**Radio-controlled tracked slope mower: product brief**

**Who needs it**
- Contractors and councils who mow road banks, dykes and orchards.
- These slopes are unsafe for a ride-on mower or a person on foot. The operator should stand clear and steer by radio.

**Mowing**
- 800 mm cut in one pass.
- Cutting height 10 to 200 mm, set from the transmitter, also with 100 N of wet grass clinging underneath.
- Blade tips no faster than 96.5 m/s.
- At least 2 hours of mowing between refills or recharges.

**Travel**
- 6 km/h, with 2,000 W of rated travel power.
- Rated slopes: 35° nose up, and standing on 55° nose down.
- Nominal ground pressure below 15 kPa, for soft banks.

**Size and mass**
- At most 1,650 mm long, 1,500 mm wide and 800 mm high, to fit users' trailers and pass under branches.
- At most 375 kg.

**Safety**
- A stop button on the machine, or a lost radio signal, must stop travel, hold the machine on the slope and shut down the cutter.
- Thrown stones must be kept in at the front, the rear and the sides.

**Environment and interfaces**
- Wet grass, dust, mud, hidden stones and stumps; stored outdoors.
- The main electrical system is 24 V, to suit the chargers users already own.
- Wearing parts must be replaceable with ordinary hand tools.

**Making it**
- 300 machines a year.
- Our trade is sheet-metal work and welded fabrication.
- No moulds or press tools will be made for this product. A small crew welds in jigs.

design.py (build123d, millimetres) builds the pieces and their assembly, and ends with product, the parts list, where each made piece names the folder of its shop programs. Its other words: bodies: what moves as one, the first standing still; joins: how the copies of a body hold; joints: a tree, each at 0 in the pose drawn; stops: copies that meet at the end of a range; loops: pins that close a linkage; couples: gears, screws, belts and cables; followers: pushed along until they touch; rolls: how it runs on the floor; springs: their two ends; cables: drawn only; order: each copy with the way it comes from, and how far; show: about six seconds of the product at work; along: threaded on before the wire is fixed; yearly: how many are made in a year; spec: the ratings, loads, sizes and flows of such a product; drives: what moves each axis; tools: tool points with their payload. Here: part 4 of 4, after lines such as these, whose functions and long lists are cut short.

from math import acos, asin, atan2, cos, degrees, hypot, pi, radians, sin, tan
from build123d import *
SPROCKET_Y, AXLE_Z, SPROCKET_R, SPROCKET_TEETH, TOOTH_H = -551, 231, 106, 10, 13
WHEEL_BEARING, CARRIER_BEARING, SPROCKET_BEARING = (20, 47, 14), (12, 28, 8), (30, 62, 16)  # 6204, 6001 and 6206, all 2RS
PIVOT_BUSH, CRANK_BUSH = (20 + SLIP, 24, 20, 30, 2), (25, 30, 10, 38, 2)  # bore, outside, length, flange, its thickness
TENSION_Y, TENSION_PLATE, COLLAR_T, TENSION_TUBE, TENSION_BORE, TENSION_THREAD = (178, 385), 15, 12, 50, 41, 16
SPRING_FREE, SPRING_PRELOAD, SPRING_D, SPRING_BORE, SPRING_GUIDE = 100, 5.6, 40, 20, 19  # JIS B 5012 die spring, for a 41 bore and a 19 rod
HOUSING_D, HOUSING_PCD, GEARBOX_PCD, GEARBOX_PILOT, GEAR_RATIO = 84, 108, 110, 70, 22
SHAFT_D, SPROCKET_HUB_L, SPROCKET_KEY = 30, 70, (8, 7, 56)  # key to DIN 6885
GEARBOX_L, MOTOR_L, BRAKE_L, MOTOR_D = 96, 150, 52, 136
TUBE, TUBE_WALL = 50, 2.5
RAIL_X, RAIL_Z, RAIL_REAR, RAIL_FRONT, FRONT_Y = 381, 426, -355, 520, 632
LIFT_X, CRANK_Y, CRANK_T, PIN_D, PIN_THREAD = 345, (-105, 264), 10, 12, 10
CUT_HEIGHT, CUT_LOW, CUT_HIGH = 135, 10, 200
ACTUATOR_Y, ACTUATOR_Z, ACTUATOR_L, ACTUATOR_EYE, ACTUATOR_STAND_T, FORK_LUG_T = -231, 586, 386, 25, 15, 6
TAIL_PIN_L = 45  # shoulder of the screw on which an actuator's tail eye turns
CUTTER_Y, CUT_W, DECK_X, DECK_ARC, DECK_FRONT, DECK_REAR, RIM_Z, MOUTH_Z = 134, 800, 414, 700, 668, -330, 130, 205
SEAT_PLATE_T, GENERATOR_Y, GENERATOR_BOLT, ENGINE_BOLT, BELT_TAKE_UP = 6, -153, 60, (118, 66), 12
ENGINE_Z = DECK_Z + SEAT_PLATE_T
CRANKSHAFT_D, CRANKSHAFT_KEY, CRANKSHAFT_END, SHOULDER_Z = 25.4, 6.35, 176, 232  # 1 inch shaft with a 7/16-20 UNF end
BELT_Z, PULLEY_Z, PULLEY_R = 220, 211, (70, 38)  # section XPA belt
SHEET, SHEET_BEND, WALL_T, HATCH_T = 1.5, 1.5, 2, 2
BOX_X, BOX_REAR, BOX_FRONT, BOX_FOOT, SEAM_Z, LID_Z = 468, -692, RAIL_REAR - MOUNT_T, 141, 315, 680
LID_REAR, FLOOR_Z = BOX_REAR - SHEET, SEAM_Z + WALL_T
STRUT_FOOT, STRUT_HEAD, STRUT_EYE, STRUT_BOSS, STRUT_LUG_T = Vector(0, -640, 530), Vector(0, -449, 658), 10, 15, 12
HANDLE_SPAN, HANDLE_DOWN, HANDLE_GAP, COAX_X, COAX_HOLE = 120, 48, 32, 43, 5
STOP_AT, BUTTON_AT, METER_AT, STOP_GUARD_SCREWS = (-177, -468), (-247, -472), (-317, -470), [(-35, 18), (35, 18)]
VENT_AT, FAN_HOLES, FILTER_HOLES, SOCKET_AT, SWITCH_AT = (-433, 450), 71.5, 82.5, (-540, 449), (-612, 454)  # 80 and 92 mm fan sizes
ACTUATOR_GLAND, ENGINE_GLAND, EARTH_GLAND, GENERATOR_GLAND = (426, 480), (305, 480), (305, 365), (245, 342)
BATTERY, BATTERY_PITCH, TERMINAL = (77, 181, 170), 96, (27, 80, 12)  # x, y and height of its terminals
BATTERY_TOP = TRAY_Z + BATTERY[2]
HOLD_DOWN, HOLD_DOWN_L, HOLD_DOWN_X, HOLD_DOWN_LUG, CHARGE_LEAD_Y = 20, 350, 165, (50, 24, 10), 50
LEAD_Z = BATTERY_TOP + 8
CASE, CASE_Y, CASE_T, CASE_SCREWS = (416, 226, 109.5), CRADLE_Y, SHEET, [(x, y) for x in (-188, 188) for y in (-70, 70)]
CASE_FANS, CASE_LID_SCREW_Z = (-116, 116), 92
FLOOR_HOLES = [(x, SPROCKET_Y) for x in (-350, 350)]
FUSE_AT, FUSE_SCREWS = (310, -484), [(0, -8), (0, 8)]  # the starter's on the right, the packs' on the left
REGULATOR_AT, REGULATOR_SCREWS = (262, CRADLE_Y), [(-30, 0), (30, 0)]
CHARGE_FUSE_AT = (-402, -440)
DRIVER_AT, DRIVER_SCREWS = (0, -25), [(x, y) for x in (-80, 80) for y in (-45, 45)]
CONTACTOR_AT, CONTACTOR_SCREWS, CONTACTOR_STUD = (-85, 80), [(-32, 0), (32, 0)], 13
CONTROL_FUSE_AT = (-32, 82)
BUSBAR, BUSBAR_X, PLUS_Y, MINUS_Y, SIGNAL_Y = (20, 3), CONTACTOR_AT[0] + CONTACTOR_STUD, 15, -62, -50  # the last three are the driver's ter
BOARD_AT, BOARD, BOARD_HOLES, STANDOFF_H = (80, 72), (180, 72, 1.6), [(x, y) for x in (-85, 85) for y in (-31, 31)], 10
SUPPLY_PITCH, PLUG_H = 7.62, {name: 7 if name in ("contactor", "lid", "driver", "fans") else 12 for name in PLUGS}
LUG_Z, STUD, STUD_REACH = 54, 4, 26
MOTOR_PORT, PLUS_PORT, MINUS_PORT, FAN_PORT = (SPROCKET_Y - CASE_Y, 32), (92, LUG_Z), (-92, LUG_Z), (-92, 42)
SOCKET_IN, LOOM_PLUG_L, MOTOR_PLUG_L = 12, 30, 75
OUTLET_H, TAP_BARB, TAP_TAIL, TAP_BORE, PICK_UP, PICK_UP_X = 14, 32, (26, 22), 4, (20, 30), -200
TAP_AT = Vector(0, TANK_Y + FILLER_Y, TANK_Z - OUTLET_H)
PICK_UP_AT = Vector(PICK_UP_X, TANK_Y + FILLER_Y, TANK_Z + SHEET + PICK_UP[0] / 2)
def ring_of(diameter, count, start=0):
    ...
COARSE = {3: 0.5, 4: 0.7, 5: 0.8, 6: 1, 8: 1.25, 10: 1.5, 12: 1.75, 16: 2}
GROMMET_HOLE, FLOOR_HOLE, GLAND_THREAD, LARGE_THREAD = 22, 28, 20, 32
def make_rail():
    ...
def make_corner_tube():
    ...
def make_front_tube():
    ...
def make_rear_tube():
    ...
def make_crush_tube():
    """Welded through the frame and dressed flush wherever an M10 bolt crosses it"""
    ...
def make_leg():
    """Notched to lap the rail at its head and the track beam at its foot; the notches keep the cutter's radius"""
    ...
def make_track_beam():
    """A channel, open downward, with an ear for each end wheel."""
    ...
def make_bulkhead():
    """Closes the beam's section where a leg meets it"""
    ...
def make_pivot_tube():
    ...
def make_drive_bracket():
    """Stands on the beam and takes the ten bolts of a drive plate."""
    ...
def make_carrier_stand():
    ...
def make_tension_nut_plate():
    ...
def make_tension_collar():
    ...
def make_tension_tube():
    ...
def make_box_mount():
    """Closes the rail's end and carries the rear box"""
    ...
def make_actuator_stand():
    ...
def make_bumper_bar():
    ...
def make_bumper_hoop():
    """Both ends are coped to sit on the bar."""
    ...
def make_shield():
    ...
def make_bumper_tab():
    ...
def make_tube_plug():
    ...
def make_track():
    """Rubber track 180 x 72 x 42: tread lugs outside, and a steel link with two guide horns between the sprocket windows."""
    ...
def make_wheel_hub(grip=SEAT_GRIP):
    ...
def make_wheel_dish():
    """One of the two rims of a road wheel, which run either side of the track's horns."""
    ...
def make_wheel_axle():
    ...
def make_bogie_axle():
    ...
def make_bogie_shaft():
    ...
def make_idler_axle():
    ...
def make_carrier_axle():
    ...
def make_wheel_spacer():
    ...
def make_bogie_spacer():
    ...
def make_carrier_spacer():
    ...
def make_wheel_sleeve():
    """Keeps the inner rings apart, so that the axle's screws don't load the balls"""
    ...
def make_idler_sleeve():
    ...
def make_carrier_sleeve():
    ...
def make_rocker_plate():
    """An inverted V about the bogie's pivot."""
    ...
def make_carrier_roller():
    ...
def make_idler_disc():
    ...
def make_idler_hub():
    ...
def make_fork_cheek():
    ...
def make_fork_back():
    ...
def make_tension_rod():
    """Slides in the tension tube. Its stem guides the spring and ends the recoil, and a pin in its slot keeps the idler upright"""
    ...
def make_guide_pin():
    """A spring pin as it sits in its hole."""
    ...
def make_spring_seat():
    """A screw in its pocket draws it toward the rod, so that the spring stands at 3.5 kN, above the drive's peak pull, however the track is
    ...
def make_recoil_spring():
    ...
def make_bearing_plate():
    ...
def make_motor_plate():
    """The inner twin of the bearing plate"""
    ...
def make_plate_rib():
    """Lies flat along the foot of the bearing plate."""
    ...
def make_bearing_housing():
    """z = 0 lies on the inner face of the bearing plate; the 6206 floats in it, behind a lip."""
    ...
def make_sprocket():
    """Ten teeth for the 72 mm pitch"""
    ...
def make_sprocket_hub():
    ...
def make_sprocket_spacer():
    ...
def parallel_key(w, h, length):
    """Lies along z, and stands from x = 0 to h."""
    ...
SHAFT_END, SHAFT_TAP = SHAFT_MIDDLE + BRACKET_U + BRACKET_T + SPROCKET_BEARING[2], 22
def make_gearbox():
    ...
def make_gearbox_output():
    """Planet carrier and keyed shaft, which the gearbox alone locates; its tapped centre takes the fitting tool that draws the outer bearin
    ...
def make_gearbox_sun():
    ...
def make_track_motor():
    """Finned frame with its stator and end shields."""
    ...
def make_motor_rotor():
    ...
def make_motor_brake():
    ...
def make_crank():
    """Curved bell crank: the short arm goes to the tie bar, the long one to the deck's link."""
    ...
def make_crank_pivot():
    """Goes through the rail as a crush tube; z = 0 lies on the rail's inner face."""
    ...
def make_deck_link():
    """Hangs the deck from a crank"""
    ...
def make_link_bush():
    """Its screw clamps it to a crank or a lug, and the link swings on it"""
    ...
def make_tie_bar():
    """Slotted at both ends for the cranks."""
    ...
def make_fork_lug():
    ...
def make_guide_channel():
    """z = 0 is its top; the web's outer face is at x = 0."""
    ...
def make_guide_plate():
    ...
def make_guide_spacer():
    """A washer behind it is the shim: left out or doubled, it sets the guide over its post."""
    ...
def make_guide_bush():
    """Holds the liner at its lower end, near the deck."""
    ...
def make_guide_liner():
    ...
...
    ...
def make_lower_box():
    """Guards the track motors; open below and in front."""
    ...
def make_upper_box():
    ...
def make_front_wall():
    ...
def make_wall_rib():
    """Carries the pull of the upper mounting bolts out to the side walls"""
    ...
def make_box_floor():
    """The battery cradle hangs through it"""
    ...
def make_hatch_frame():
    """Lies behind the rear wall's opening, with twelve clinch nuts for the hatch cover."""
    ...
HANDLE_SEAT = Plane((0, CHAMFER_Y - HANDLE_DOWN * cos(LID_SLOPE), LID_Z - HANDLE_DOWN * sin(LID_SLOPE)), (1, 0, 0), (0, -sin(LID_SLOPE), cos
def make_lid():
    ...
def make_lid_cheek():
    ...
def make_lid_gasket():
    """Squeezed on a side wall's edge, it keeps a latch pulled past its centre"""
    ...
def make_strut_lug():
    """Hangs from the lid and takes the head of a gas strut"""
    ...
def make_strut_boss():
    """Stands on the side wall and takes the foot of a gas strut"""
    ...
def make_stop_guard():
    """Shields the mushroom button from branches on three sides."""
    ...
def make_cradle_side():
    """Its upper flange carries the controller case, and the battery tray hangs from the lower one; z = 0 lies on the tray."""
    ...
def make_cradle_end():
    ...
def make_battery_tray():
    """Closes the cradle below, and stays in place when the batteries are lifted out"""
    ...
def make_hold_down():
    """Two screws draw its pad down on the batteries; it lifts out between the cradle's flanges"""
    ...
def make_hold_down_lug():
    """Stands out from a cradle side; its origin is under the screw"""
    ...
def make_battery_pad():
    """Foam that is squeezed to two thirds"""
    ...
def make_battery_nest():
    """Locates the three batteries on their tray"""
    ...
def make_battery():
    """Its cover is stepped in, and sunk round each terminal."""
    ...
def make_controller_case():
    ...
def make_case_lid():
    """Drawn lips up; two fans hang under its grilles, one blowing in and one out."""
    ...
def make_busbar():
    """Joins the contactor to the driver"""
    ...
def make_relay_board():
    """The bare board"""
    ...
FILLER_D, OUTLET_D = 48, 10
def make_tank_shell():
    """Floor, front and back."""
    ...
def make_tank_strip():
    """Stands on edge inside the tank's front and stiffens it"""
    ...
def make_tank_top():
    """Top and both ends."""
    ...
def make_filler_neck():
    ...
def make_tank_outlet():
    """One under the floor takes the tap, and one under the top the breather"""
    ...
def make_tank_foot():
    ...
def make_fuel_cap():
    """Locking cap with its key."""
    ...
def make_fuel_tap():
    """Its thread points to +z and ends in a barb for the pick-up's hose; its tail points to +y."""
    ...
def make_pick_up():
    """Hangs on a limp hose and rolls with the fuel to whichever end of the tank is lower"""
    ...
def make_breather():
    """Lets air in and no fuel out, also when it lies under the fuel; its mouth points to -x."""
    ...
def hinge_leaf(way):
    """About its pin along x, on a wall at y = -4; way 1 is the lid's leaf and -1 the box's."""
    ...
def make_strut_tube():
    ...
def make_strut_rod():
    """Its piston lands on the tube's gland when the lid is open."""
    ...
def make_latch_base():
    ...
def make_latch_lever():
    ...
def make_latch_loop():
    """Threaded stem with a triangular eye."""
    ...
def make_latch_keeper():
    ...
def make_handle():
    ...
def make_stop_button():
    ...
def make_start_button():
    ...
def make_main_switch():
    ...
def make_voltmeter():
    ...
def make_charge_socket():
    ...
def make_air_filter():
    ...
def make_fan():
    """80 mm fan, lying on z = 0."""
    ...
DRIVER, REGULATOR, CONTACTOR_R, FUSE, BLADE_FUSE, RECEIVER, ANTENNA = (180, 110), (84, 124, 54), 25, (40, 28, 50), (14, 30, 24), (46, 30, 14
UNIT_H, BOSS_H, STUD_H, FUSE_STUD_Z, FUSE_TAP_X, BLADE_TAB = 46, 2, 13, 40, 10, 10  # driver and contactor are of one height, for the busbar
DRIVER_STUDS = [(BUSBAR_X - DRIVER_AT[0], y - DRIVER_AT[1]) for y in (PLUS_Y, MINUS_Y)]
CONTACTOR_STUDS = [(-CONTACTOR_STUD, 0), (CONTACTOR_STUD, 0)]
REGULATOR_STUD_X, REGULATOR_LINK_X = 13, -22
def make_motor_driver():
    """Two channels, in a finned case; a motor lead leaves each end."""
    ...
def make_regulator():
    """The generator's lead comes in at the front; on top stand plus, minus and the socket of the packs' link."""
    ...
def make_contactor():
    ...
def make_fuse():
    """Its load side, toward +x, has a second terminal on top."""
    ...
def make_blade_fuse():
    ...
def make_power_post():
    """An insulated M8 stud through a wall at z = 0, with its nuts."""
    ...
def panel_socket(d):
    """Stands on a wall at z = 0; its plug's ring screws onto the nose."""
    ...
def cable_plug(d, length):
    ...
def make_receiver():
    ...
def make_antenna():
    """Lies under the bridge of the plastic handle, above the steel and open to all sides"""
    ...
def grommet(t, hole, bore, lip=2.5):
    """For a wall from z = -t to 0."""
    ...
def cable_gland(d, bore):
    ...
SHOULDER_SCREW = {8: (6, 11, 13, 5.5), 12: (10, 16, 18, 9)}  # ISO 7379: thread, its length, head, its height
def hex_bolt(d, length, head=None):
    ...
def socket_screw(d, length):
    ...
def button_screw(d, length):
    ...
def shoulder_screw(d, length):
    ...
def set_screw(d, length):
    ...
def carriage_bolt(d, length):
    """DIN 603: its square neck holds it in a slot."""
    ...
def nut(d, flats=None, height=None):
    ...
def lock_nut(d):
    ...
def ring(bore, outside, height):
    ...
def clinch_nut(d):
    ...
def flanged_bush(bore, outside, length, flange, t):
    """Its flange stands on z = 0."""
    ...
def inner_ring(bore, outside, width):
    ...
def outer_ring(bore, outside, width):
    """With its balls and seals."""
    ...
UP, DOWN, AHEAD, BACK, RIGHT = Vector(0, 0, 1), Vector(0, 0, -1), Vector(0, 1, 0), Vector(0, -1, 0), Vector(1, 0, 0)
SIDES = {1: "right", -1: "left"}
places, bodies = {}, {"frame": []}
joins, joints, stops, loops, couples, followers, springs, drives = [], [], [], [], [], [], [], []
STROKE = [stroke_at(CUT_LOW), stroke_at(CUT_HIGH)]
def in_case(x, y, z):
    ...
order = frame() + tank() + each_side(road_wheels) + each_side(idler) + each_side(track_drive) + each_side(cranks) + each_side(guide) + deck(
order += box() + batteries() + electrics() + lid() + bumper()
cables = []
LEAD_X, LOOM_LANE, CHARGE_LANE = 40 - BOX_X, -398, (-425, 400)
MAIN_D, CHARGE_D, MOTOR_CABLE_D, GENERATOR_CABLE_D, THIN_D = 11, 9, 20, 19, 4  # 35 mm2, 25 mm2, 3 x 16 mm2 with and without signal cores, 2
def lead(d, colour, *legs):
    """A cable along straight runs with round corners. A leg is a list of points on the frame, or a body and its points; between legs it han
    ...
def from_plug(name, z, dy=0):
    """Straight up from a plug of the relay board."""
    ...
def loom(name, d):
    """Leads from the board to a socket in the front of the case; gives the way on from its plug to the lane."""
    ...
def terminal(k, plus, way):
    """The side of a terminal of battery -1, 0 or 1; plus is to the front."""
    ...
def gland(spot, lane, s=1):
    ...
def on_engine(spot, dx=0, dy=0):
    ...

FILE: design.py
def power_leads():
    (cx, cy), (sy, sz), wall = CONTACTOR_AT, SWITCH_AT, CASE[0] / 2
    plus, minus = terminal(-1, True, -1), terminal(-1, False, -1)
    fuse, reach = Vector(-FUSE_AT[0], FUSE_AT[1], FLOOR_Z + FUSE_STUD_Z), RIGHT * (FUSE[0] / 2 + STUD)
    post = lambda port, dx: in_case(dx - wall, *port)
    # Packs in parallel, then fuse, main switch, contactor, driver and back
    for colour in ("red", "black"):
        lead(MAIN_D, colour, [terminal(-1, colour == "red", 1), terminal(0, colour == "red", -1)])
    lead(MAIN_D, "red", [plus, (-228, plus.Y, LEAD_Z), fuse + reach + RIGHT * 20, fuse + reach])
    lead(MAIN_D, "red", [fuse - reach, (LEAD_X, fuse.Y, fuse.Z), (LEAD_X, sy, fuse.Z), (LEAD_X, sy, sz - 9)])
    lead(MAIN_D, "red", [(50 - BOX_X, sy, sz), (-380, sy, sz), in_case(-380, *PLUS_PORT), post(PLUS_PORT, -STUD_REACH)])
    lead(MAIN_D, "red", [post(PLUS_PORT, STUD_REACH), post(PLUS_PORT, 50), in_case(cx - 45, cy, LUG_Z), in_case(cx - CONTACTOR_STUD - 7, cy, LUG_Z)])
    lead(MAIN_D, "black", [in_case(BUSBAR_X - 7, MINUS_Y, LUG_Z), in_case(BUSBAR_X - 35, MINUS_Y, LUG_Z), post(MINUS_PORT, 50), post(MINUS_PORT, STUD_REACH)])
    lead(MAIN_D, "black", [post(MINUS_PORT, -STUD_REACH), in_case(-285, *MINUS_PORT), (-285, minus.Y, LEAD_Z), minus])
    # Track motors
    for s, (x, y) in zip((-1, 1), FLOOR_HOLES):
        port = lambda x: in_case(s * x, *MOTOR_PORT)
        lead(MOTOR_CABLE_D, "black", [port(DRIVER[0] / 2 + STUD), port(wall - SOCKET_IN)])
        lead(MOTOR_CABLE_D, "black", [port(wall + MOTOR_PLUG_L), port(s * x), (x, y, AXLE_Z + MOTOR_D / 2 + 6)])
    # Supply of the relay board, from ahead of the contactor by its own fuse
    (x, y), stud, tip, tab, z = CONTROL_FUSE_AT, cx - CONTACTOR_STUD, CASE_T + UNIT_H + BOSS_H + STUD_H, CASE_T + BLADE_FUSE[2] + STUD, 80
    lead(THIN_D, "red", [in_case(stud, cy, tip), in_case(stud, cy, z), in_case(x, y + BLADE_TAB, z), in_case(x, y + BLADE_TAB, tab)])
    lead(THIN_D, "red", [in_case(x, y - BLADE_TAB, tab), in_case(x, y - BLADE_TAB, 50), *from_plug("supply", 50, -SUPPLY_PITCH / 2)[::-1]])
    lead(THIN_D, "black", [in_case(BUSBAR_X, MINUS_Y, tip), in_case(BUSBAR_X, MINUS_Y, z), *from_plug("supply", z, SUPPLY_PITCH / 2)[::-1]])


def charging_leads():
    """Generator, regulator and charging socket, which feed between the packs' fuse and the main switch."""
    (rx, ry), (lane, high), plug = REGULATOR_AT, CHARGE_LANE, Vector(GENERATOR_PLUG) + (0, GENERATOR_Y, ENGINE_Z)
    inside, mouth = map(Vector, gland(GENERATOR_GLAND, ry + REGULATOR[1] / 2 + STUD))
    lead(GENERATOR_CABLE_D, "black", [inside, mouth + AHEAD * 15, mouth + (10, 35, 0)], ("deck", [plug + (55, 17, 0), plug + RIGHT * 25, plug]))
    x, tap = rx + REGULATOR_STUD_X, Vector(-FUSE_AT[0] - FUSE_TAP_X, FUSE_AT[1], FLOOR_Z + FUSE[2] + STUD)
    lead(CHARGE_D, "red", [(x, ry + CHARGE_LEAD_Y + 4, LEAD_Z), (x, lane, LEAD_Z), (tap.X, lane, high), (tap.X, tap.Y, high), tap])

    def to_minus(k, way):
        """Through the cradle's side and slantwise onto the minus of pack k."""
        stud, run = terminal(k, False, 0), TERMINAL[1] - CHARGE_LEAD_Y
        return [stud + (way * run, run, 0), stud + (way * 2.8, 2.8, 0)]
    lead(CHARGE_D, "black", [(x - 4, ry - CHARGE_LEAD_Y, LEAD_Z), *to_minus(0, 1)])
    over = lambda x, z=LEAD_Z + 3: (x, ry + CHARGE_LEAD_Y, z)
    lead(3, "black", [over(rx + REGULATOR_LINK_X - 5), over(10), over(10, BATTERY_TOP)])
    lead(3, "black", [over(-10, BATTERY_TOP), over(-10), over(-BATTERY_PITCH), over(-BATTERY_PITCH, BATTERY_TOP)])
    (fx, fy), (sy, sz), tab, z = CHARGE_FUSE_AT, SOCKET_AT, FLOOR_Z + BLADE_FUSE[2] + STUD, FLOOR_Z + FUSE_STUD_Z + 3
    x = -FUSE_AT[0] - FUSE[0] / 2 - 2
    lead(THIN_D, "red", [(x, FUSE_AT[1] + 6, z), (x, fy - BLADE_TAB, z), (fx, fy - BLADE_TAB, z), (fx, fy - BLADE_TAB, tab)])
    lead(THIN_D, "red", [(fx, fy + BLADE_TAB, tab), (fx, fy + BLADE_TAB, high), (-410, sy + 5, high), (-410, sy + 5, sz), (22 - BOX_X, sy + 5, sz)])
    lead(THIN_D, "black", [(22 - BOX_X, sy - 5, sz), (-400, sy - 5, sz), (-400, -590, high), (-260, ry - CHARGE_LEAD_Y, LEAD_Z), *to_minus(-1, -1)])


def engine_leads():
    """Starter lead, earth strap, the loom for solenoid and ignition, and the fuel hose."""
    plus, minus = terminal(1, True, 1), terminal(1, False, 1)
    fuse, reach = Vector(*FUSE_AT, FLOOR_Z + FUSE_STUD_Z), RIGHT * (FUSE[0] / 2 + STUD)
    lead(8, "red", [plus, (232, plus.Y, LEAD_Z), fuse - reach - RIGHT * 22, fuse - reach])
    down = lambda s: [(s * ENGINE_GLAND[0], -285, ENGINE_GLAND[1]), (s * ENGINE_GLAND[0], -285, RAIL_Z - TUBE / 2)]
    inside = [fuse + reach, fuse + RIGHT * 75, (fuse.X + 75, fuse.Y, ENGINE_GLAND[1]), gland(ENGINE_GLAND, fuse.Y)[0], *down(1)]
    lead(8, "red", inside, ("deck", [on_engine(SOLENOID, 15, -75) + DOWN * 35, on_engine(SOLENOID, 0, -40), on_engine(SOLENOID)]))
    inside = [minus, (420, minus.Y, LEAD_Z), (420, -435, EARTH_GLAND[1]), gland(EARTH_GLAND, -435)[0], (EARTH_GLAND[0], -312, EARTH_GLAND[1]), (EARTH_GLAND[0] - 20, -302, EARTH_GLAND[1] - 15)]
    lead(8, "black", inside, ("deck", [on_engine(EARTH_STUD, 90, -90) + UP * 70, on_engine(EARTH_STUD, 130, -60) + UP * 70, on_engine(EARTH_STUD, 130), on_engine(EARTH_STUD, STUD)]))
    inside = [*loom("engine", 6), gland(ENGINE_GLAND, LOOM_LANE, -1)[0], *down(-1)]
    lead(6, "black", inside, ("deck", [on_engine(ENGINE_PLUG, -125, -90) + UP * 45, on_engine(ENGINE_PLUG, -125, -50) + UP * 75, on_engine(ENGINE_PLUG, -125) + UP * 75, on_engine(ENGINE_PLUG, -125), on_engine(ENGINE_PLUG, -STUD)]))
    lead(8, "black", [TAP_AT + UP * TAP_BARB, TAP_AT + UP * 70, TAP_AT + (-80, 0, 70), PICK_UP_AT + RIGHT * 40, PICK_UP_AT])
    tail, bend = TAP_AT + (-TAP_TAIL[0], 0, -TAP_TAIL[1]), TAP_AT + (-240, 0, -TAP_TAIL[1])
    along = [on_engine(FUEL_INLET, -64, -275) + UP * 75, on_engine(FUEL_INLET, -64, -255) + UP * 105, on_engine(FUEL_INLET, -64, -180) + UP * 105, on_engine(FUEL_INLET, 0, -50), on_engine(FUEL_INLET)]
    lead(10, "black", [tail, bend, bend + AHEAD * 81, bend + (0, 88, -32)], ("deck", along))

def control_leads():
    """From the relay board to the actuators, the lid's buttons, meter and receiver, the contactor's coil, the driver and the fans."""
    for s, side in SIDES.items():
        inlet, out = Vector(s * (LIFT_X + 23), ACTUATOR_Y + 82, ACTUATOR_Z), loom(f"{side} actuator", 7)
        lead(7, "black", [*out, (s * LIFT_X, LOOM_LANE, out[1].Z), *gland(ACTUATOR_GLAND, LOOM_LANE, s)], (f"{side} actuator case", [inlet + RIGHT * (12 * s), inlet]))
    z, (sx, sy), (bx, by), (mx, my) = LID_Z - 33, STOP_AT, BUTTON_AT, METER_AT
    out = loom("lid", 7)
    lead(7, "black", [*out, (out[1].X, LOOM_LANE, z - 45)], ("lid", [(-90, LOOM_LANE, z + 8), (-115, LOOM_LANE, z + 8), (-135, sy, z), (sx + 9, sy, z)]))
    for dy in (-2, 2):
        lead(3, "black", ("lid", [(sx - 9, sy + dy, z), (bx + 9, by + dy, z)]))
        lead(3, "black", ("lid", [(bx - 9, by + dy, z), (mx + 15, my + 3 * dy, z), (mx + 15, my + 3 * dy, LID_Z - 20)]))
    slope, middle, under = lambda *point: HANDLE_SEAT.from_local_coords(point), -SHEET - RECEIVER[2] / 2, HANDLE_GAP - 1.2
    lead(3, "black", ("lid", [(sx, sy - 9, z), (sx, sy - 60, z), slope(0, 45, middle), slope(0, RECEIVER[1] / 2, middle)]))
    lead(2, "black", ("lid", [slope(RECEIVER[0] / 2, 0, middle), slope(COAX_X, 0, middle), slope(COAX_X, 0, 8), slope(COAX_X - 4, 0, under), slope(ANTENNA[0] / 2, 0, under)]))
    up, coil = from_plug("contactor", 38), Vector(1, 0).rotate(Axis.Z, -35)
    lead(3, "black", [*up, *[in_case(*CONTACTOR_AT, 38) + coil * r for r in (48, CONTACTOR_R)]])
    up = from_plug("driver", LUG_Z)
    lead(THIN_D, "black", [*up, in_case(up[1].X, -5, LUG_Z), in_case(up[1].X, SIGNAL_Y, MOTOR_PORT[1]), in_case(DRIVER[0] / 2 + STUD, SIGNAL_Y, MOTOR_PORT[1])])
    fan = CASE[2] - 25
    lead(3, "black", [*from_plug("fans", 64, -5), in_case(CASE_FANS[1], 0, 64), in_case(CASE_FANS[1], 0, fan)])
    up = from_plug("fans", 70)
    lead(3, "black", [*up, in_case(up[1].X, -12, 70), in_case(CASE_FANS[0], -12, 70), in_case(CASE_FANS[0], -12, fan)])
    up, port = from_plug("fans", 58, 5), lambda dx: in_case(CASE[0] / 2 + dx, *FAN_PORT)
    lead(3, "black", [*up, up[1] + (14, -8, 0), up[1] + (14, -120, 0), port(-40), port(-SOCKET_IN)])
    lead(3, "black", [port(LOOM_PLUG_L), port(110), (410, *VENT_AT), (BOX_X - SHEET - 25, *VENT_AT)])


power_leads()
charging_leads()
engine_leads()
control_leads()


def copies(piece, shape):
    return [place * shape for place in places[piece]]


if __name__ == "__main__":
    assembly = Compound(children=[
        *copies("Rear tube", make_rear_tube()),  # Rear tube
        *copies("Front tube", make_front_tube()),  # Front tube
        *copies("Rail", make_rail()),  # Rail
        *copies("Corner tube", make_corner_tube()),  # Corner tube
        *copies("Track beam", make_track_beam()),  # Track beam
        *copies("Leg", make_leg()),  # Leg
        *copies("Box mount", make_box_mount()),  # Box mount
        *copies("Actuator stand", make_actuator_stand()),  # Actuator stand
        *copies("Pivot tube", make_pivot_tube()),  # Pivot tube
        *copies("Tension nut plate", make_tension_nut_plate()),  # Tension nut plate
        *copies("Tension collar", make_tension_collar()),  # Tension collar
        *copies("Tension tube", make_tension_tube()),  # Tension tube
        *copies("Drive bracket", make_drive_bracket()),  # Drive bracket
        *copies("Carrier stand", make_carrier_stand()),  # Carrier stand
        *copies("Bulkhead", make_bulkhead()),  # Bulkhead
        *copies("Crush tube", make_crush_tube()),  # Crush tube
        *copies("Tank shell", make_tank_shell()),  # Tank shell
        *copies("Tank top", make_tank_top()),  # Tank top
        *copies("Tank strip", make_tank_strip()),  # Tank strip
        *copies("Tank outlet", make_tank_outlet()),  # Tank outlet
        *copies("Tank foot", make_tank_foot()),  # Tank foot
        *copies("Filler neck", make_filler_neck()),  # Filler neck
        *copies("Fuel tap", make_fuel_tap()),  # Fuel tap
        *copies("Fuel cap", make_fuel_cap()),  # Fuel cap
        *copies("Fuel pick-up", make_pick_up()),  # Fuel pick-up
        *copies("Breather", make_breather()),  # Breather
        *copies("Pivot bush", flanged_bush(*PIVOT_BUSH)),  # Pivot bush
        *copies("Bogie shaft", make_bogie_shaft()),  # Bogie shaft
        *copies("Rocker plate", make_rocker_plate()),  # Rocker plate
        *copies("Wheel hub", make_wheel_hub()),  # Wheel hub
        *copies("Wheel dish", make_wheel_dish()),  # Wheel dish
        *copies("Wheel axle", make_wheel_axle()),  # Wheel axle
        *copies("Wheel sleeve", make_wheel_sleeve()),  # Wheel sleeve
        *copies("Wheel spacer", make_wheel_spacer()),  # Wheel spacer
        *copies("Bogie axle", make_bogie_axle()),  # Bogie axle
        *copies("Bogie spacer", make_bogie_spacer()),  # Bogie spacer
        *copies("Carrier roller", make_carrier_roller()),  # Carrier roller
        *copies("Carrier axle", make_carrier_axle()),  # Carrier axle
        *copies("Carrier sleeve", make_carrier_sleeve()),  # Carrier sleeve
        *copies("Carrier spacer", make_carrier_spacer()),  # Carrier spacer
        *copies("Spring seat", make_spring_seat()),  # Spring seat
        *copies("Recoil spring", make_recoil_spring()),  # Recoil spring
        *copies("Guide pin", make_guide_pin()),  # Guide pin
        *copies("Fork back", make_fork_back()),  # Fork back
        *copies("Tension rod", make_tension_rod()),  # Tension rod
        *copies("Fork cheek", make_fork_cheek()),  # Fork cheek
        *copies("Idler hub", make_idler_hub()),  # Idler hub
        *copies("Idler disc", make_idler_disc()),  # Idler disc
        *copies("Idler axle", make_idler_axle()),  # Idler axle
        *copies("Idler sleeve", make_idler_sleeve()),  # Idler sleeve
        *copies("Motor plate", make_motor_plate()),  # Motor plate
        *copies("Gearbox", make_gearbox()),  # Gearbox
        *copies("Track motor", make_track_motor()),  # Track motor
        *copies("Motor brake", make_motor_brake()),  # Motor brake
        *copies("Gearbox output", make_gearbox_output()),  # Gearbox output
        *copies("Gearbox sun", make_gearbox_sun()),  # Gearbox sun
        *copies("Motor rotor", make_motor_rotor()),  # Motor rotor
        *copies("Sprocket key", parallel_key(*SPROCKET_KEY)),  # Sprocket key
        *copies("Sprocket hub", make_sprocket_hub()),  # Sprocket hub
        *copies("Sprocket", make_sprocket()),  # Sprocket
        *copies("Sprocket spacer", make_sprocket_spacer()),  # Sprocket spacer
        *copies("Track", make_track()),  # Track
        *copies("Bearing plate", make_bearing_plate()),  # Bearing plate
        *copies("Plate rib", make_plate_rib()),  # Plate rib
        *copies("Bearing housing", make_bearing_housing()),  # Bearing housing
        *copies("Crank", make_crank()),  # Crank
        *copies("Crank bush", flanged_bush(*CRANK_BUSH)),  # Crank bush
        *copies("Crank pivot", make_crank_pivot()),  # Crank pivot
        *copies("Guide channel", make_guide_channel()),  # Guide channel
        *copies("Guide plate", make_guide_plate()),  # Guide plate
        *copies("Guide bush", make_guide_bush()),  # Guide bush
        *copies("Guide liner", make_guide_liner()),  # Guide liner
        *copies("Guide spacer", make_guide_spacer()),  # Guide spacer
        *copies("Deck plate", make_deck_plate()),  # Deck plate
        *copies("Deck side", make_deck_side()),  # Deck side
        *copies("Front rim", make_front_rim()),  # Front rim
        *copies("Rear rim", make_rear_rim()),  # Rear rim
        *copies("Engine seat", make_engine_seat()),  # Engine seat
        *copies("Post foot", make_post_foot()),  # Post foot
        *copies("Deck lug", make_deck_lug()),  # Deck lug
        *copies("Deck rib", make_deck_rib()),  # Deck rib
        *copies("Deck knee", make_deck_knee()),  # Deck knee
        *copies("Deck stringer", make_deck_stringer()),  # Deck stringer
        *copies("Jack lug", make_jack_lug()),  # Jack lug
        *copies("Skirt flap", make_skirt_flap()),  # Skirt flap
        *copies("Skirt strip", make_skirt_strip()),  # Skirt strip
        *copies("Post", make_post()),  # Post
        *copies("Engine block", make_engine_block()),  # Engine block
        *copies("Engine shroud", make_engine_shroud()),  # Engine shroud
        *copies("Fan screen", make_fan_screen()),  # Fan screen
        *copies("Starter", make_starter()),  # Starter
        *copies("Muffler", make_muffler()),  # Muffler
        *copies("Carburettor", make_carburettor()),  # Carburettor
        *copies("Intake elbow", make_intake_elbow()),  # Intake elbow
        *copies("Dipstick", make_dipstick()),  # Dipstick
        *copies("Oil filler", make_oil_filler()),  # Oil filler
        *copies("Crankshaft", make_crankshaft()),  # Crankshaft
        *copies("Generator", make_generator()),  # Generator
        *copies("Generator rotor", make_generator_rotor()),  # Generator rotor
        *copies("Crankshaft key", parallel_key(*CRANK_KEY)),  # Crankshaft key
        *copies("Generator key", parallel_key(*GENERATOR_KEY)),  # Generator key
        *copies("Generator pulley", pulley(PULLEY_R[1], 19, GENERATOR_KEY[0])),  # Generator pulley
        *copies("Engine pulley", pulley(PULLEY_R[0], CRANKSHAFT_D, CRANKSHAFT_KEY)),  # Engine pulley
        *copies("Belt", make_belt()),  # Belt
        *copies("Belt guard", make_belt_guard()),  # Belt guard
        *copies("Pulley guard", make_pulley_guard()),  # Pulley guard
        *copies("Blade bar", make_blade_bar()),  # Blade bar
        *copies("Cutter hub", make_cutter_hub()),  # Cutter hub
        *copies("Blade", make_blade()),  # Blade
        *copies("Blade bush", make_blade_bush()),  # Blade bush
        *copies("Deck link", make_deck_link()),  # Deck link
        *copies("Link bush", make_link_bush()),  # Link bush
        *copies("Post cap", make_post_cap()),  # Post cap
        *copies("Tie bar", make_tie_bar()),  # Tie bar
        *copies("Fork lug", make_fork_lug()),  # Fork lug
        *copies("Actuator drive", make_actuator_drive()),  # Actuator drive
        *copies("Actuator tube", make_actuator_tube()),  # Actuator tube
        *copies("Actuator rod", make_actuator_rod()),  # Actuator rod
        *copies("Box floor", make_box_floor()),  # Box floor
        *copies("Upper box", make_upper_box()),  # Upper box
        *copies("Front wall", make_front_wall()),  # Front wall
        *copies("Cradle side", make_cradle_side()),  # Cradle side
        *copies("Cradle end", make_cradle_end()),  # Cradle end
        *copies("Hold down", make_hold_down()),  # Hold down
        *copies("Hold down lug", make_hold_down_lug()),  # Hold down lug
        *copies("Hatch frame", make_hatch_frame()),  # Hatch frame
        *copies("Strut boss", make_strut_boss()),  # Strut boss
        *copies("Wall rib", make_wall_rib()),  # Wall rib
        *copies("Fuse", make_fuse()),  # Fuse
        *copies("Blade fuse", make_blade_fuse()),  # Blade fuse
        *copies("Case grommet", grommet(SHEET, GROMMET_HOLE, 15)),  # Case grommet
        *copies("Lower box", make_lower_box()),  # Lower box
        *copies("Floor grommet", grommet(WALL_T, FLOOR_HOLE, 21)),  # Floor grommet
        *copies("Gland", cable_gland(GLAND_THREAD, 13)),  # Gland
        *copies("Gland nut", nut(GLAND_THREAD, 24, 5)),  # Gland nut
        *copies("Large gland", cable_gland(LARGE_THREAD, 21)),  # Large gland
        *copies("Large gland nut", nut(LARGE_THREAD, 36, 6)),  # Large gland nut
        *copies("Fan", make_fan()),  # Fan
        *copies("Air filter", make_air_filter()),  # Air filter
        *copies("Antenna", make_antenna()),  # Antenna
        *copies("Antenna grommet", grommet(SHEET, COAX_HOLE, 2.4, 1.5)),  # Antenna grommet
        *copies("Charge socket", make_charge_socket()),  # Charge socket
        *copies("Main switch", make_main_switch()),  # Main switch
        *copies("Panel nut", nut(22, 27, 6)),  # Panel nut
        *copies("Battery tray", make_battery_tray()),  # Battery tray
        *copies("Battery nest", make_battery_nest()),  # Battery nest
        *copies("Drive battery", make_battery()),  # Drive battery
        *copies("Starter battery", make_battery()),  # Starter battery
        *copies("Battery pad", make_battery_pad()),  # Battery pad
        *copies("Controller case", make_controller_case()),  # Controller case
        *copies("Standoff", ring(3, 4.2, STANDOFF_H)),  # Standoff
        *copies("Motor driver", make_motor_driver()),  # Motor driver
        *copies("Regulator", make_regulator()),  # Regulator
        *copies("Contactor", make_contactor()),  # Contactor
        *copies("Busbar", make_busbar()),  # Busbar
        *copies("Power post", make_power_post()),  # Power post
        *copies("Motor socket", panel_socket(LARGE_THREAD)),  # Motor socket
        *copies("Motor plug", cable_plug(LARGE_THREAD, MOTOR_PLUG_L)),  # Motor plug
        *copies("Loom socket", panel_socket(GLAND_THREAD)),  # Loom socket
        *copies("Loom plug", cable_plug(GLAND_THREAD, LOOM_PLUG_L)),  # Loom plug
        *copies("Receiver", make_receiver()),  # Receiver
        *copies("Relay board", make_relay_board()),  # Relay board
        *copies("Case lid", make_case_lid()),  # Case lid
        *copies("Lid", make_lid()),  # Lid
        *copies("Lid cheek", make_lid_cheek()),  # Lid cheek
        *copies("Lid gasket", make_lid_gasket()),  # Lid gasket
        *copies("Stop guard", make_stop_guard()),  # Stop guard
        *copies("Start button", make_start_button()),  # Start button
        *copies("Voltmeter", make_voltmeter()),  # Voltmeter
        *copies("Stop button", make_stop_button()),  # Stop button
        *copies("Handle", make_handle()),  # Handle
        *copies("Latch keeper", make_latch_keeper()),  # Latch keeper
        *copies("Latch base", make_latch_base()),  # Latch base
        *copies("Latch lever", make_latch_lever()),  # Latch lever
        *copies("Latch loop", make_latch_loop()),  # Latch loop
        *copies("Hinge leaf", hinge_leaf(-1)),  # Hinge leaf
        *copies("Lid hinge leaf", hinge_leaf(1)),  # Lid hinge leaf
        *copies("Strut rod", make_strut_rod()),  # Strut rod
        *copies("Strut tube", make_strut_tube()),  # Strut tube
        *copies("Strut lug", make_strut_lug()),  # Strut lug
        *copies("Bumper bar", make_bumper_bar()),  # Bumper bar
        *copies("Bumper hoop", make_bumper_hoop()),  # Bumper hoop
        *copies("Shield", make_shield()),  # Shield
        *copies("Bumper tab", make_bumper_tab()),  # Bumper tab
        *copies("Tube plug", make_tube_plug()),  # Tube plug
        *copies("Bearing 6001 inner", inner_ring(*CARRIER_BEARING)),  # Bearing 6001 inner
        *copies("Bearing 6001 outer", outer_ring(*CARRIER_BEARING)),  # Bearing 6001 outer
        *copies("Bearing 6204 inner", inner_ring(*WHEEL_BEARING)),  # Bearing 6204 inner
        *copies("Bearing 6204 outer", outer_ring(*WHEEL_BEARING)),  # Bearing 6204 outer
        *copies("Bearing 6206 inner", inner_ring(*SPROCKET_BEARING)),  # Bearing 6206 inner
        *copies("Bearing 6206 outer", outer_ring(*SPROCKET_BEARING)),  # Bearing 6206 outer
        *copies("Button screw M4x10", button_screw(4, 10)),  # Button screw M4x10
        *copies("Button screw M4x16", button_screw(4, 16)),  # Button screw M4x16
        *copies("Button screw M4x35", button_screw(4, 35)),  # Button screw M4x35
        *copies("Button screw M4x8", button_screw(4, 8)),  # Button screw M4x8
        *copies("Button screw M5x10", button_screw(5, 10)),  # Button screw M5x10
        *copies("Button screw M5x12", button_screw(5, 12)),  # Button screw M5x12
        *copies("Button screw M5x8", button_screw(5, 8)),  # Button screw M5x8
        *copies("Button screw M6x10", button_screw(6, 10)),  # Button screw M6x10
        *copies("Button screw M6x8", button_screw(6, 8)),  # Button screw M6x8
        *copies("Carriage bolt M8x30", carriage_bolt(8, 30)),  # Carriage bolt M8x30
        *copies("Centre bolt UNF 11x45", hex_bolt(11.11, 45, (15.9, 7))),  # Centre bolt UNF 11x45
        *copies("Clinch nut M4", clinch_nut(4)),  # Clinch nut M4
        *copies("Clinch nut M5", clinch_nut(5)),  # Clinch nut M5
        *copies("Clinch nut M6", clinch_nut(6)),  # Clinch nut M6
        *copies("Hex bolt M10x16", hex_bolt(10, 16)),  # Hex bolt M10x16
        *copies("Hex bolt M10x20", hex_bolt(10, 20)),  # Hex bolt M10x20
        *copies("Hex bolt M10x25", hex_bolt(10, 25)),  # Hex bolt M10x25
        *copies("Hex bolt M10x60", hex_bolt(10, 60)),  # Hex bolt M10x60
        *copies("Hex bolt M10x70", hex_bolt(10, 70)),  # Hex bolt M10x70
        *copies("Hex bolt M12x25", hex_bolt(12, 25)),  # Hex bolt M12x25
        *copies("Hex bolt M16x100", hex_bolt(16, 100)),  # Hex bolt M16x100
        *copies("Hex bolt M16x130", hex_bolt(16, 130)),  # Hex bolt M16x130
        *copies("Hex bolt M16x30", hex_bolt(16, 30)),  # Hex bolt M16x30
        *copies("Hex bolt M16x40", hex_bolt(16, 40)),  # Hex bolt M16x40
        *copies("Hex bolt M8x20", hex_bolt(8, 20)),  # Hex bolt M8x20
        *copies("Hex bolt M8x50", hex_bolt(8, 50)),  # Hex bolt M8x50
        *copies("Large washer M10", ring(10.5, 30, 2.5)),  # Large washer M10
        *copies("Large washer M16", ring(17, 50, 3)),  # Large washer M16
        *copies("Large washer M6", ring(6.4, 18, 1.6)),  # Large washer M6
        *copies("Lock nut M10", lock_nut(10)),  # Lock nut M10
        *copies("Lock nut M16", lock_nut(16)),  # Lock nut M16
        *copies("Lock nut M4", lock_nut(4)),  # Lock nut M4
        *copies("Lock nut M5", lock_nut(5)),  # Lock nut M5
        *copies("Lock nut M6", lock_nut(6)),  # Lock nut M6
        *copies("Lock nut M8", lock_nut(8)),  # Lock nut M8
        *copies("Nut M16", nut(16)),  # Nut M16
        *copies("Nut M8", nut(8)),  # Nut M8
        *copies("Set screw M6x10", set_screw(6, 10)),  # Set screw M6x10
        *copies("Shoulder screw 12x25", shoulder_screw(12, 25)),  # Shoulder screw 12x25
        *copies("Shoulder screw 12x40", shoulder_screw(12, 40)),  # Shoulder screw 12x40
        *copies("Shoulder screw 12x45", shoulder_screw(12, TAIL_PIN_L)),  # Shoulder screw 12x45
        *copies("Shoulder screw 8x10", shoulder_screw(8, 10)),  # Shoulder screw 8x10
        *copies("Socket screw M10x18", socket_screw(10, 18)),  # Socket screw M10x18
        *copies("Socket screw M10x20", socket_screw(10, 20)),  # Socket screw M10x20
        *copies("Socket screw M10x25", socket_screw(10, 25)),  # Socket screw M10x25
        *copies("Socket screw M10x90", socket_screw(10, 90)),  # Socket screw M10x90
        *copies("Socket screw M3x6", socket_screw(3, 6)),  # Socket screw M3x6
        *copies("Socket screw M5x10", socket_screw(5, 10)),  # Socket screw M5x10
        *copies("Socket screw M5x8", socket_screw(5, 8)),  # Socket screw M5x8
        *copies("Socket screw M6x12", socket_screw(6, 12)),  # Socket screw M6x12
        *copies("Socket screw M6x16", socket_screw(6, 16)),  # Socket screw M6x16
        *copies("Socket screw M6x30", socket_screw(6, 30)),  # Socket screw M6x30
        *copies("Socket screw M6x35", socket_screw(6, 35)),  # Socket screw M6x35
        *copies("Socket screw M8x16", socket_screw(8, 16)),  # Socket screw M8x16
        *copies("Socket screw M8x20", socket_screw(8, 20)),  # Socket screw M8x20
        *copies("Thick washer M8", ring(8.4, 23, 4)),  # Thick washer M8
        *copies("Thin nut M16", nut(16, height=8)),  # Thin nut M16
        *copies("Washer M10", ring(10.5, 20, 2)),  # Washer M10
        *copies("Washer M12", ring(13, 24, 2.5)),  # Washer M12
        *copies("Washer M16", ring(17, 30, 3)),  # Washer M16
        *copies("Washer M5", ring(5.3, 10, 1)),  # Washer M5
    ])

ORANGE, BLACK, ZINC = "#f05a0f paint", "#1e1e20 paint", "zinc steel"
S235, S355, DC01, C45 = "mild steel S235", "structural steel S355", "steel DC01", "steel C45"

MADE = [
    (S235, ORANGE, "Rail, Corner tube, Front tube, Rear tube, Crush tube, Leg, Track beam, Bulkhead, Pivot tube, Drive bracket, Carrier stand, Tension nut plate, Tension collar, Tension tube, Box mount, "
                   "Front wall, Wall rib, Box floor, Hatch frame, Hold down, Hold down lug, Strut boss, Strut lug, Stop guard"),
    (S355, ORANGE, "Actuator stand"),
    (DC01, ORANGE, "Lower box, Upper box, Hatch cover, Lid, Lid cheek, Cradle side, Cradle end, Battery tray, Controller case, Case lid"),
    (S235, BLACK, "Bumper tab, Wheel hub, Rocker plate, Idler disc, Idler hub, Fork cheek, Fork back, Bearing plate, Motor plate, Plate rib, Tie bar, Fork lug, "
                  "Guide channel, Guide plate, Deck plate, Engine seat, Deck side, Deck rib, Deck knee, Deck stringer, Jack lug, Front rim, Rear rim, Skirt strip, Deck lug, Post foot, Filler neck, Tank outlet, Tank foot, Tank strip"),
    (DC01, BLACK, "Shield, Wheel dish, Belt guard, Pulley guard, Tank shell, Tank top"),
    ("alloy steel 42CrMo4", BLACK, "Sprocket"),
    (S355, BLACK, "Bumper bar, Bumper hoop, Crank, Deck link, Blade bar, Tension rod"),
    (S235, ZINC, "Wheel sleeve, Idler sleeve, Carrier sleeve, Wheel spacer, Bogie spacer, Carrier spacer, Sprocket spacer, Guide spacer, Guide bush, Spring seat, Bearing housing, Post cap"),
    (C45, ZINC, "Sprocket hub, Crank pivot, Link bush, Cutter hub, Blade bush"),
    ("hardened shaft steel", "chrome", "Post, Wheel axle, Bogie axle, Bogie shaft, Idler axle, Carrier axle"),
    ("alloy steel 42CrMo4", "blackened steel", "Blade"),
    ("copper", "tin", "Busbar"),
    ("acetal (POM)", "black plastic", "Carrier roller, Guide liner"),
    ("rubber NR", "black rubber", "Skirt flap"),
    ("rubber EPDM", "black rubber", "Lid gasket"),
    ("PP", "black plastic", "Battery nest"),
    ("foam", "black foam", "Battery pad"),
    ("FR4", "green plastic", "Relay board"),
]
pieces = {name: {"folder": name.lower().replace(" ", "_"), "material": material, "finish": finish} for material, finish, names in MADE for name in names.split(", ")}


def thread(male, d, pitch, start, end):
    return {"male": male, "d": d, "pitch": pitch, "from": start, "to": end}


def tapped(d, spots, z0, z1):
    return [thread(False, d, COARSE[d], (x, y, z0), (x, y, z1)) for x, y in spots]


def stud_threads(spots):
    return [thread(True, 8, COARSE[8], (x, y, UNIT_H + BOSS_H + STUD_H), (x, y, UNIT_H + BOSS_H)) for x, y in spots]


def buy(piece, name, material, finish, grams=None, threads=None):
    pieces[piece] = {"bought": name, "material": material, "finish": finish, **({"grams": grams} if grams else {}), **({"threads": threads} if threads else {})}


pieces["Filler neck"]["threads"] = [thread(True, FILLER_D, 1.5, (0, 0, 22), (0, 0, 9.5))]
pieces["Tension nut plate"]["threads"] = tapped(TENSION_THREAD, [(0, 0)], 0, TENSION_PLATE)
pieces["Strut boss"]["threads"] = tapped(6, [(0, 0)], 0, STRUT_BOSS)
pieces["Tank outlet"]["threads"] = [thread(False, OUTLET_D, 1.5, (0, 0, 0), (0, 0, OUTLET_H))]
STANDARD = {"Hex bolt": "ISO4017", "Socket screw": "ISO4762", "Button screw": "ISO7380", "Lock nut": "ISO10511", "Nut": "ISO4032", "Thin nut": "ISO4035", "Set screw": "ISO4026", "Washer": "ISO7089", "Clinch nut": "CLINCH"}
for piece in places:
    kind, _, size = piece.rpartition(" ")
    if kind in STANDARD:
        pieces[piece] = {"bought": f"{STANDARD[kind]} {size}", "finish": "blackened steel" if kind == "Socket screw" else ZINC}
    elif kind == "Large washer":
        buy(piece, f"large washer ISO 7093 {size}", "steel", ZINC)
    elif kind == "Shoulder screw":
        d, shoulder = map(int, size.split("x"))
        m, length = SHOULDER_SCREW[d][:2]
        buy(piece, f"shoulder screw ISO 7379 {size} M{m}, class 12.9", "steel", "blackened steel", threads=[thread(True, m, COARSE[m], (0, 0, -shoulder), (0, 0, -shoulder - length))])
for number, size, grams in (("6204", WHEEL_BEARING, (30, 76)), ("6001", CARRIER_BEARING, (6, 15)), ("6206", SPROCKET_BEARING, (60, 140))):
    for part, weight in zip(("inner", "outer"), grams):
        buy(f"Bearing {number} {part}", "sealed ball bearing {}-2RS {} x {} x {}".format(number, *size), "steel", "steel", weight)
buy("Thick washer M8", "thick washer DIN 6340 M8", "steel", "blackened steel")
pieces["Hex bolt M16x130"]["finish"], pieces["Nut M16"]["finish"] = "blackened steel", ORANGE
pieces["Standoff"] = {"bought": f"STANDOFF M3x{STANDOFF_H}"}
buy("Centre bolt UNF 11x45", "hexagon bolt 7/16-20 UNF x 1 3/4, grade 8", "steel", ZINC, threads=[thread(True, 11.11, 1.27, (0, 0, 0), (0, 0, -45))])
buy("Carriage bolt M8x30", "cup square bolt DIN 603 M8 x 30, class 8.8", "steel", ZINC, threads=[thread(True, 8, 1.25, (0, 0, -8), (0, 0, -30))])
buy("Guide pin", "spring pin ISO 8752 10 x 50", "steel", ORANGE)
buy("Sprocket key", "parallel key DIN 6885 A 8 x 7 x 56", "steel", "steel")
buy("Crankshaft key", "square key ANSI B17.1 1/4 x 1/4 inch x 50", "steel", "steel")
buy("Generator key", "parallel key DIN 6885 A 6 x 6 x 16", "steel", "steel")
buy("Pivot bush", "flanged sintered bronze bush 20 x 24 x 22", "bronze", "bronze")
buy("Crank bush", "flanged sintered bronze bush 25 x 30 x 12", "bronze", "bronze")
buy("Recoil spring", f"die spring JIS B 5012 {SPRING_D} x {SPRING_BORE}, free length {SPRING_FREE}, extra heavy (brown), 628 N/mm", "spring steel", "blackened steel", 500)
buy("Track", "rubber track belt 180 x 72 x 42 with steel cords and links", "rubber", "#2a2a2c rubber", 21000)
buy("Belt", "cogged V belt XPA 900", "rubber", "black rubber")
buy("Engine pulley", "V pulley SPA, 140 outside, bore 1 inch with keyway", "cast iron", "blackened steel", 1500)
buy("Generator pulley", "V pulley SPA, 76 outside, bore 19 with keyway", "cast iron", "blackened steel", 550)
buy("Tube plug", "ribbed end plug for 28 mm tube", "TPE", "black plastic")
GEARMOTOR = "brushless motor 24 V 1000 W with Hall sensors, 20 N m spring brake and planetary gearbox 22:1"
buy("Gearbox", GEARMOTOR, "aluminium", BLACK, 2000, tapped(10, ring_of(GEARBOX_PCD, 4, 45), 0, -16))
buy("Gearbox output", GEARMOTOR, "steel", "steel", 2600, tapped(10, [(0, 0)], SHAFT_END - 5, SHAFT_END - SHAFT_TAP))
buy("Gearbox sun", GEARMOTOR, "steel", "steel", 110)
buy("Track motor", GEARMOTOR, "aluminium", "aluminium", 4200)
buy("Motor rotor", GEARMOTOR, "steel", "steel", 1900)
buy("Motor brake", GEARMOTOR, "steel", BLACK, 1900)
ACTUATOR = "linear actuator 24 V 90 W 3000 N, stroke 100, self-locking screw, Hall sensor, two adjustable limit switches"  # set on the machine, to the lowest and the highest cut
buy("Actuator drive", ACTUATOR, "aluminium", "#2c2c2e paint", 1500)
buy("Actuator tube", ACTUATOR, "aluminium", "aluminium", 450)
buy("Actuator rod", ACTUATOR, "aluminium", "aluminium", 300)
ENGINE = "vertical-shaft petrol engine 452 cc, 16 hp class, governor set to 2200 rpm without load (at most 6.7 kW), with automatic choke, air cleaner, 12 V starter motor, charging coil, fused wiring and pulse fuel pump"
buy("Engine block", ENGINE, "aluminium", "aluminium", 16000, tapped(10, [(x, y - CUTTER_Y) for x, y in ENGINE_BOLTS], 0, 20))
buy("Crankshaft", ENGINE, "steel", "steel", 10500, [thread(False, 11.11, 1.27, (0, 0, CRANKSHAFT_END - ENGINE_Z), (0, 0, CRANKSHAFT_END - ENGINE_Z + 36))])
buy("Engine shroud", ENGINE, "PA6-GF30", "#444448 plastic", 1500)
buy("Fan screen", ENGINE, "PA6-GF30", "#28282a plastic", 180)
buy("Starter", ENGINE, "steel", ZINC, 1800)
buy("Muffler", ENGINE, "steel", BLACK, 2000)
buy("Carburettor", ENGINE, "aluminium", "aluminium", 450)
buy("Intake elbow", ENGINE, "PA6-GF30", "#28282a plastic", 90)
buy("Dipstick", ENGINE, "PA6", "#e88a3c plastic", 60)
buy("Oil filler", ENGINE, "PA6", "#e6cf3a plastic", 90)
GENERATOR = "brushless generator 28 V 2500 W"
buy("Generator", GENERATOR, "aluminium", "#303032 paint", 4200)
buy("Generator rotor", GENERATOR, "steel", "steel", 2300, tapped(8, [(0, 0)], PULLEY_Z + 1 - ENGINE_Z, PULLEY_Z + 21 - ENGINE_Z))
buy("Fuel cap", "unvented locking fuel cap M48 with NBR seal", "zinc", "chrome", 140, [thread(False, FILLER_D, 1.5, (0, 0, 10), (0, 0, 22))])
buy("Fuel tap", "fuel tap M10 with a hose barb on each side", "zinc", ZINC, 60, [thread(True, OUTLET_D, 1.5, (0, 0, 0), (0, 0, 10))])
buy("Fuel pick-up", "weighted fuel pick-up with felt filter, for a 5 mm hose", "brass", "brass", 45)
buy("Breather", "one-way tank breather valve M10, elbow, tight when rolled over, relief at 0.3 bar", "brass", "brass", 35, [thread(True, OUTLET_D, 1.5, (0, 0, 0), (0, 0, -12))])
buy("Drive battery", "lithium battery pack 24 V 20.5 Ah with BMS, fuse and thermistor", "ABS", "black plastic", 4200)
buy("Starter battery", "sealed lead-acid battery 12 V 20 Ah", "ABS", "black plastic", 6200)
buy("Motor driver", "two-channel brushless motor driver 24 V 2 x 150 A with enable input and separately fed brake outputs", "aluminium", "aluminium", 1300, tapped(4, DRIVER_SCREWS, 0, 8) + stud_threads(DRIVER_STUDS))
buy("Regulator", "generator rectifier and regulator 28 V 90 A with output fuse, and a BMS input that limits the charging current", "aluminium", "aluminium", 900, tapped(4, REGULATOR_SCREWS, 0, 8))
buy("Contactor", "DC contactor 24 V 250 A, with brass inserts", "PBT-GF30", "black plastic", 300, tapped(4, CONTACTOR_SCREWS, 0, 8) + stud_threads(CONTACTOR_STUDS))
buy("Fuse", "slow fuse 200 A in its holder, with brass inserts", "PBT-GF30", "black plastic", 90, tapped(4, FUSE_SCREWS, 0, 8))
buy("Blade fuse", "blade fuse 15 A in its holder, with brass inserts", "PBT-GF30", "black plastic", 15, tapped(4, FUSE_SCREWS, 0, 8))
buy("Power post", "insulated feed-through terminal M8 250 A", "brass", "nickel", 70, [thread(True, GLAND_THREAD, 1.5, (0, 0, 0), (0, 0, -10))])
for kind, d, poles, finish, grams in (("Motor", LARGE_THREAD, "3 x 125 A and 7 signal poles", "black plastic", 90), ("Loom", GLAND_THREAD, "up to 9 poles, 10 A, coded for its loom", "#d8d8d8 plastic", 12)):
    buy(f"{kind} socket", f"keyed panel socket M{d}, {poles}", "PBT-GF30", finish, grams, [thread(True, d, 1.5, (0, 0, 0), (0, 0, -SOCKET_IN)), thread(True, d, 1.5, (0, 0, 11), (0, 0, 3))])
    buy(f"{kind} plug", f"keyed cable plug M{d}, {poles}", "PBT-GF30", finish, grams, [thread(False, d, 1.5, (0, 0, 4), (0, 0, 11))])
buy("Receiver", "radio receiver 2.4 GHz 5 V, 8 channels on a serial output, with failsafe", "ABS", "#1f6a45 plastic", 20)
buy("Antenna", "self-adhesive 2.4 GHz antenna 48 x 15 with coaxial lead", "PET", "black plastic", 3)
buy("Fan", "fan 80 x 25, 24 V 2 W", "PBT-GF30", "black plastic", 80)
buy("Air filter", "louvred dust filter for a 92 mm opening", "ABS", "black plastic", 35)
buy("Charge socket", "charging socket 24 V 10 A with flap", "PA6", "black plastic", 20)
buy("Voltmeter", "panel voltmeter 24 V with display", "ABS", "#3a3f45 plastic", 35)
PANEL_THREAD = [thread(True, 22, 1, (0, 0, 0), (0, 0, -16))]
buy("Stop button", "emergency stop switch 22 mm, two break contacts 24 V 10 A", "PA6", "#d0141e plastic", 70, PANEL_THREAD)
buy("Start button", "push button switch 22 mm 24 V 5 A", "PA6", "#d0141e plastic", 40, PANEL_THREAD)
buy("Main switch", "battery isolator switch 48 V 300 A", "PA6", "#d0141e plastic", 160, PANEL_THREAD)
buy("Panel nut", "panel nut M22 x 1", "brass", "nickel", threads=[thread(False, 22, 1, (0, 0, 0), (0, 0, 6))])
for piece, d, height in (("Gland", GLAND_THREAD, 5), ("Large gland", LARGE_THREAD, 6)):
    buy(piece, f"cable gland M{d} x 1.5", "PA6", "black plastic", threads=[thread(True, d, 1.5, (0, 0, 0), (0, 0, -10))])
    buy(f"{piece} nut", f"gland lock nut M{d} x 1.5", "PA6", "black plastic", threads=[thread(False, d, 1.5, (0, 0, 0), (0, 0, height))])
buy("Floor grommet", "grommet 28 x 21 for 2 mm sheet", "rubber", "black rubber")
buy("Antenna grommet", "grommet 5 x 2.4 for 1.5 mm sheet", "rubber", "black rubber")
buy("Case grommet", "grommet 22 x 15 for 1.5 mm sheet", "rubber", "black rubber")
buy("Handle", "bridge handle, 120 centres", "PA6-GF30", "black plastic")
for piece in ("Hinge leaf", "Lid hinge leaf"):
    buy(piece, "butt hinge 50 x 47", "steel", ORANGE)
for piece, finish, grams in (("Strut tube", BLACK, 90), ("Strut rod", "chrome", 50)):
    buy(piece, "gas spring 6/15, 80 N, 373 between its eyes, 150 stroke", "steel", finish, grams)
for piece in ("Latch base", "Latch lever", "Latch loop"):
    buy(piece, "adjustable toggle latch, 1000 N", "stainless steel 304", "stainless steel")
buy("Latch keeper", "keeper for a toggle latch", "stainless steel 304", "stainless steel")

product = {
    "name": "Remote-controlled tracked slope mower",
    "yearly": 300,
    "pieces": pieces,
    "bodies": bodies,
    "joins": joins,
    "joints": joints,
    "stops": stops,
    "loops": loops,
    "couples": couples,
    "followers": followers,
    "springs": springs,
    "drives": drives,
    # 24 V traction rail: two 20.5 Ah packs in parallel give 200 A, the driver's limit on battery current. Plus runs by the 200 A fuse beside the packs, the 300 A main switch,
    #   the contactor and the busbar to the driver, minus straight back; 35 mm2.
    #   Each track motor (42 A, 125 A peak), its Hall sensors and its brake (1 A) hang on one channel of the driver by one 20 mm cable with three cores of 16 mm2.
    #   The generator (28 V, 90 A, 73 A a phase) reaches its regulator by 3 x 16 mm2. The regulator feeds by 25 mm2 between fuse and main switch; it hears the packs' BMS,
    #   holds their charging current to 20 A (0.5 C), and ends the charge at 85%, so that they can take the braking current downhill. The charging socket (10 A) has its 15 A fuse at the packs' end.
    # 24 V lift rail: from ahead of the contactor by a 15 A fuse at its stud, through the board's cut-off relay. Each actuator (4 A) has two 16 A relays of its own;
    #   the board counts both Hall sensors, holds the leading side until the other is level, and stops both if one stalls.
    # 24 V control rail: from the same fuse, then 5 A on the board. Three fans take 0.1 A each; the voltmeter reads it.
    #   The stop button feeds the coils of all relays, and through the run relay the contactor, the cut-off relay, the driver's enable input and both brakes (2.5 A in all).
    #   Pressed, or with the radio lost, the brakes close whatever the motors return, drives and lift are cut, and the ignition is earthed.
    #   After a lost signal the transmitter re-arms it, with its sticks centred; after the stop button, the lid's small button does. Only the transmitter cranks the engine.
    # 5 V rail: from the board's converter, 0.5 A, for its controller, the actuators' Hall sensors and the receiver in the lid, whose coaxial lead runs to the antenna under the handle.
    #   The board hands the two drive channels on to the driver.
    # 12 V rail: the starter battery, 150 A by a 200 A fuse to the starter, charged by the engine's coil. The engine's loom carries the solenoid and the ignition's earth.
    "cables": cables,
    "order": order,
    "rolls": {"along": AHEAD, "wheels": []},
    "tools": [{"on": "Blade bar-1", "at": (0, CUTTER_Y, CUT_HEIGHT), "payload_kg": 0}],
    "show": [
        {"move": {"right actuator": STROKE[1]}, "seconds": 1},
        {"move": {"right actuator": 0.6 * STROKE[0], "cutter": 720}, "seconds": 1.5},
        {"move": {"right sprocket": 360, "left sprocket": 360, "roll": 720, "cutter": 2520}, "seconds": 2.5, "steady": True},
        {"move": {"right sprocket": 540, "left sprocket": 540, "roll": 1080, "cutter": 3240, "right actuator": 0}, "seconds": 1.5},
    ],
    "spec": {
        "size": [1330, 1450, 700], "grams": 300000, "volts": 24, "watts": 2000,
        "loads": [{"joint": "right sprocket", "newton_metres": 138}],  # standing nose down on 55 degrees; nose up it is rated for 35, since it rears at 44
        "flows": [{"of": "petrol", "bar": 0.3, "in": TAP_AT + UP * (TAP_BARB - 2), "out": TAP_AT + (2 - TAP_TAIL[0], 0, -TAP_TAIL[1]), "bore": 3}],  # between the two hoses, with the tap open
        "work": [{"drive": "right actuator", "by": "motor", "out": "deck", "travel": CUT_HIGH - CUT_LOW, "newtons": 100, "rated": 6000}],  # both actuators push together; the 100 N come on top of the deck's own weight
    },
}
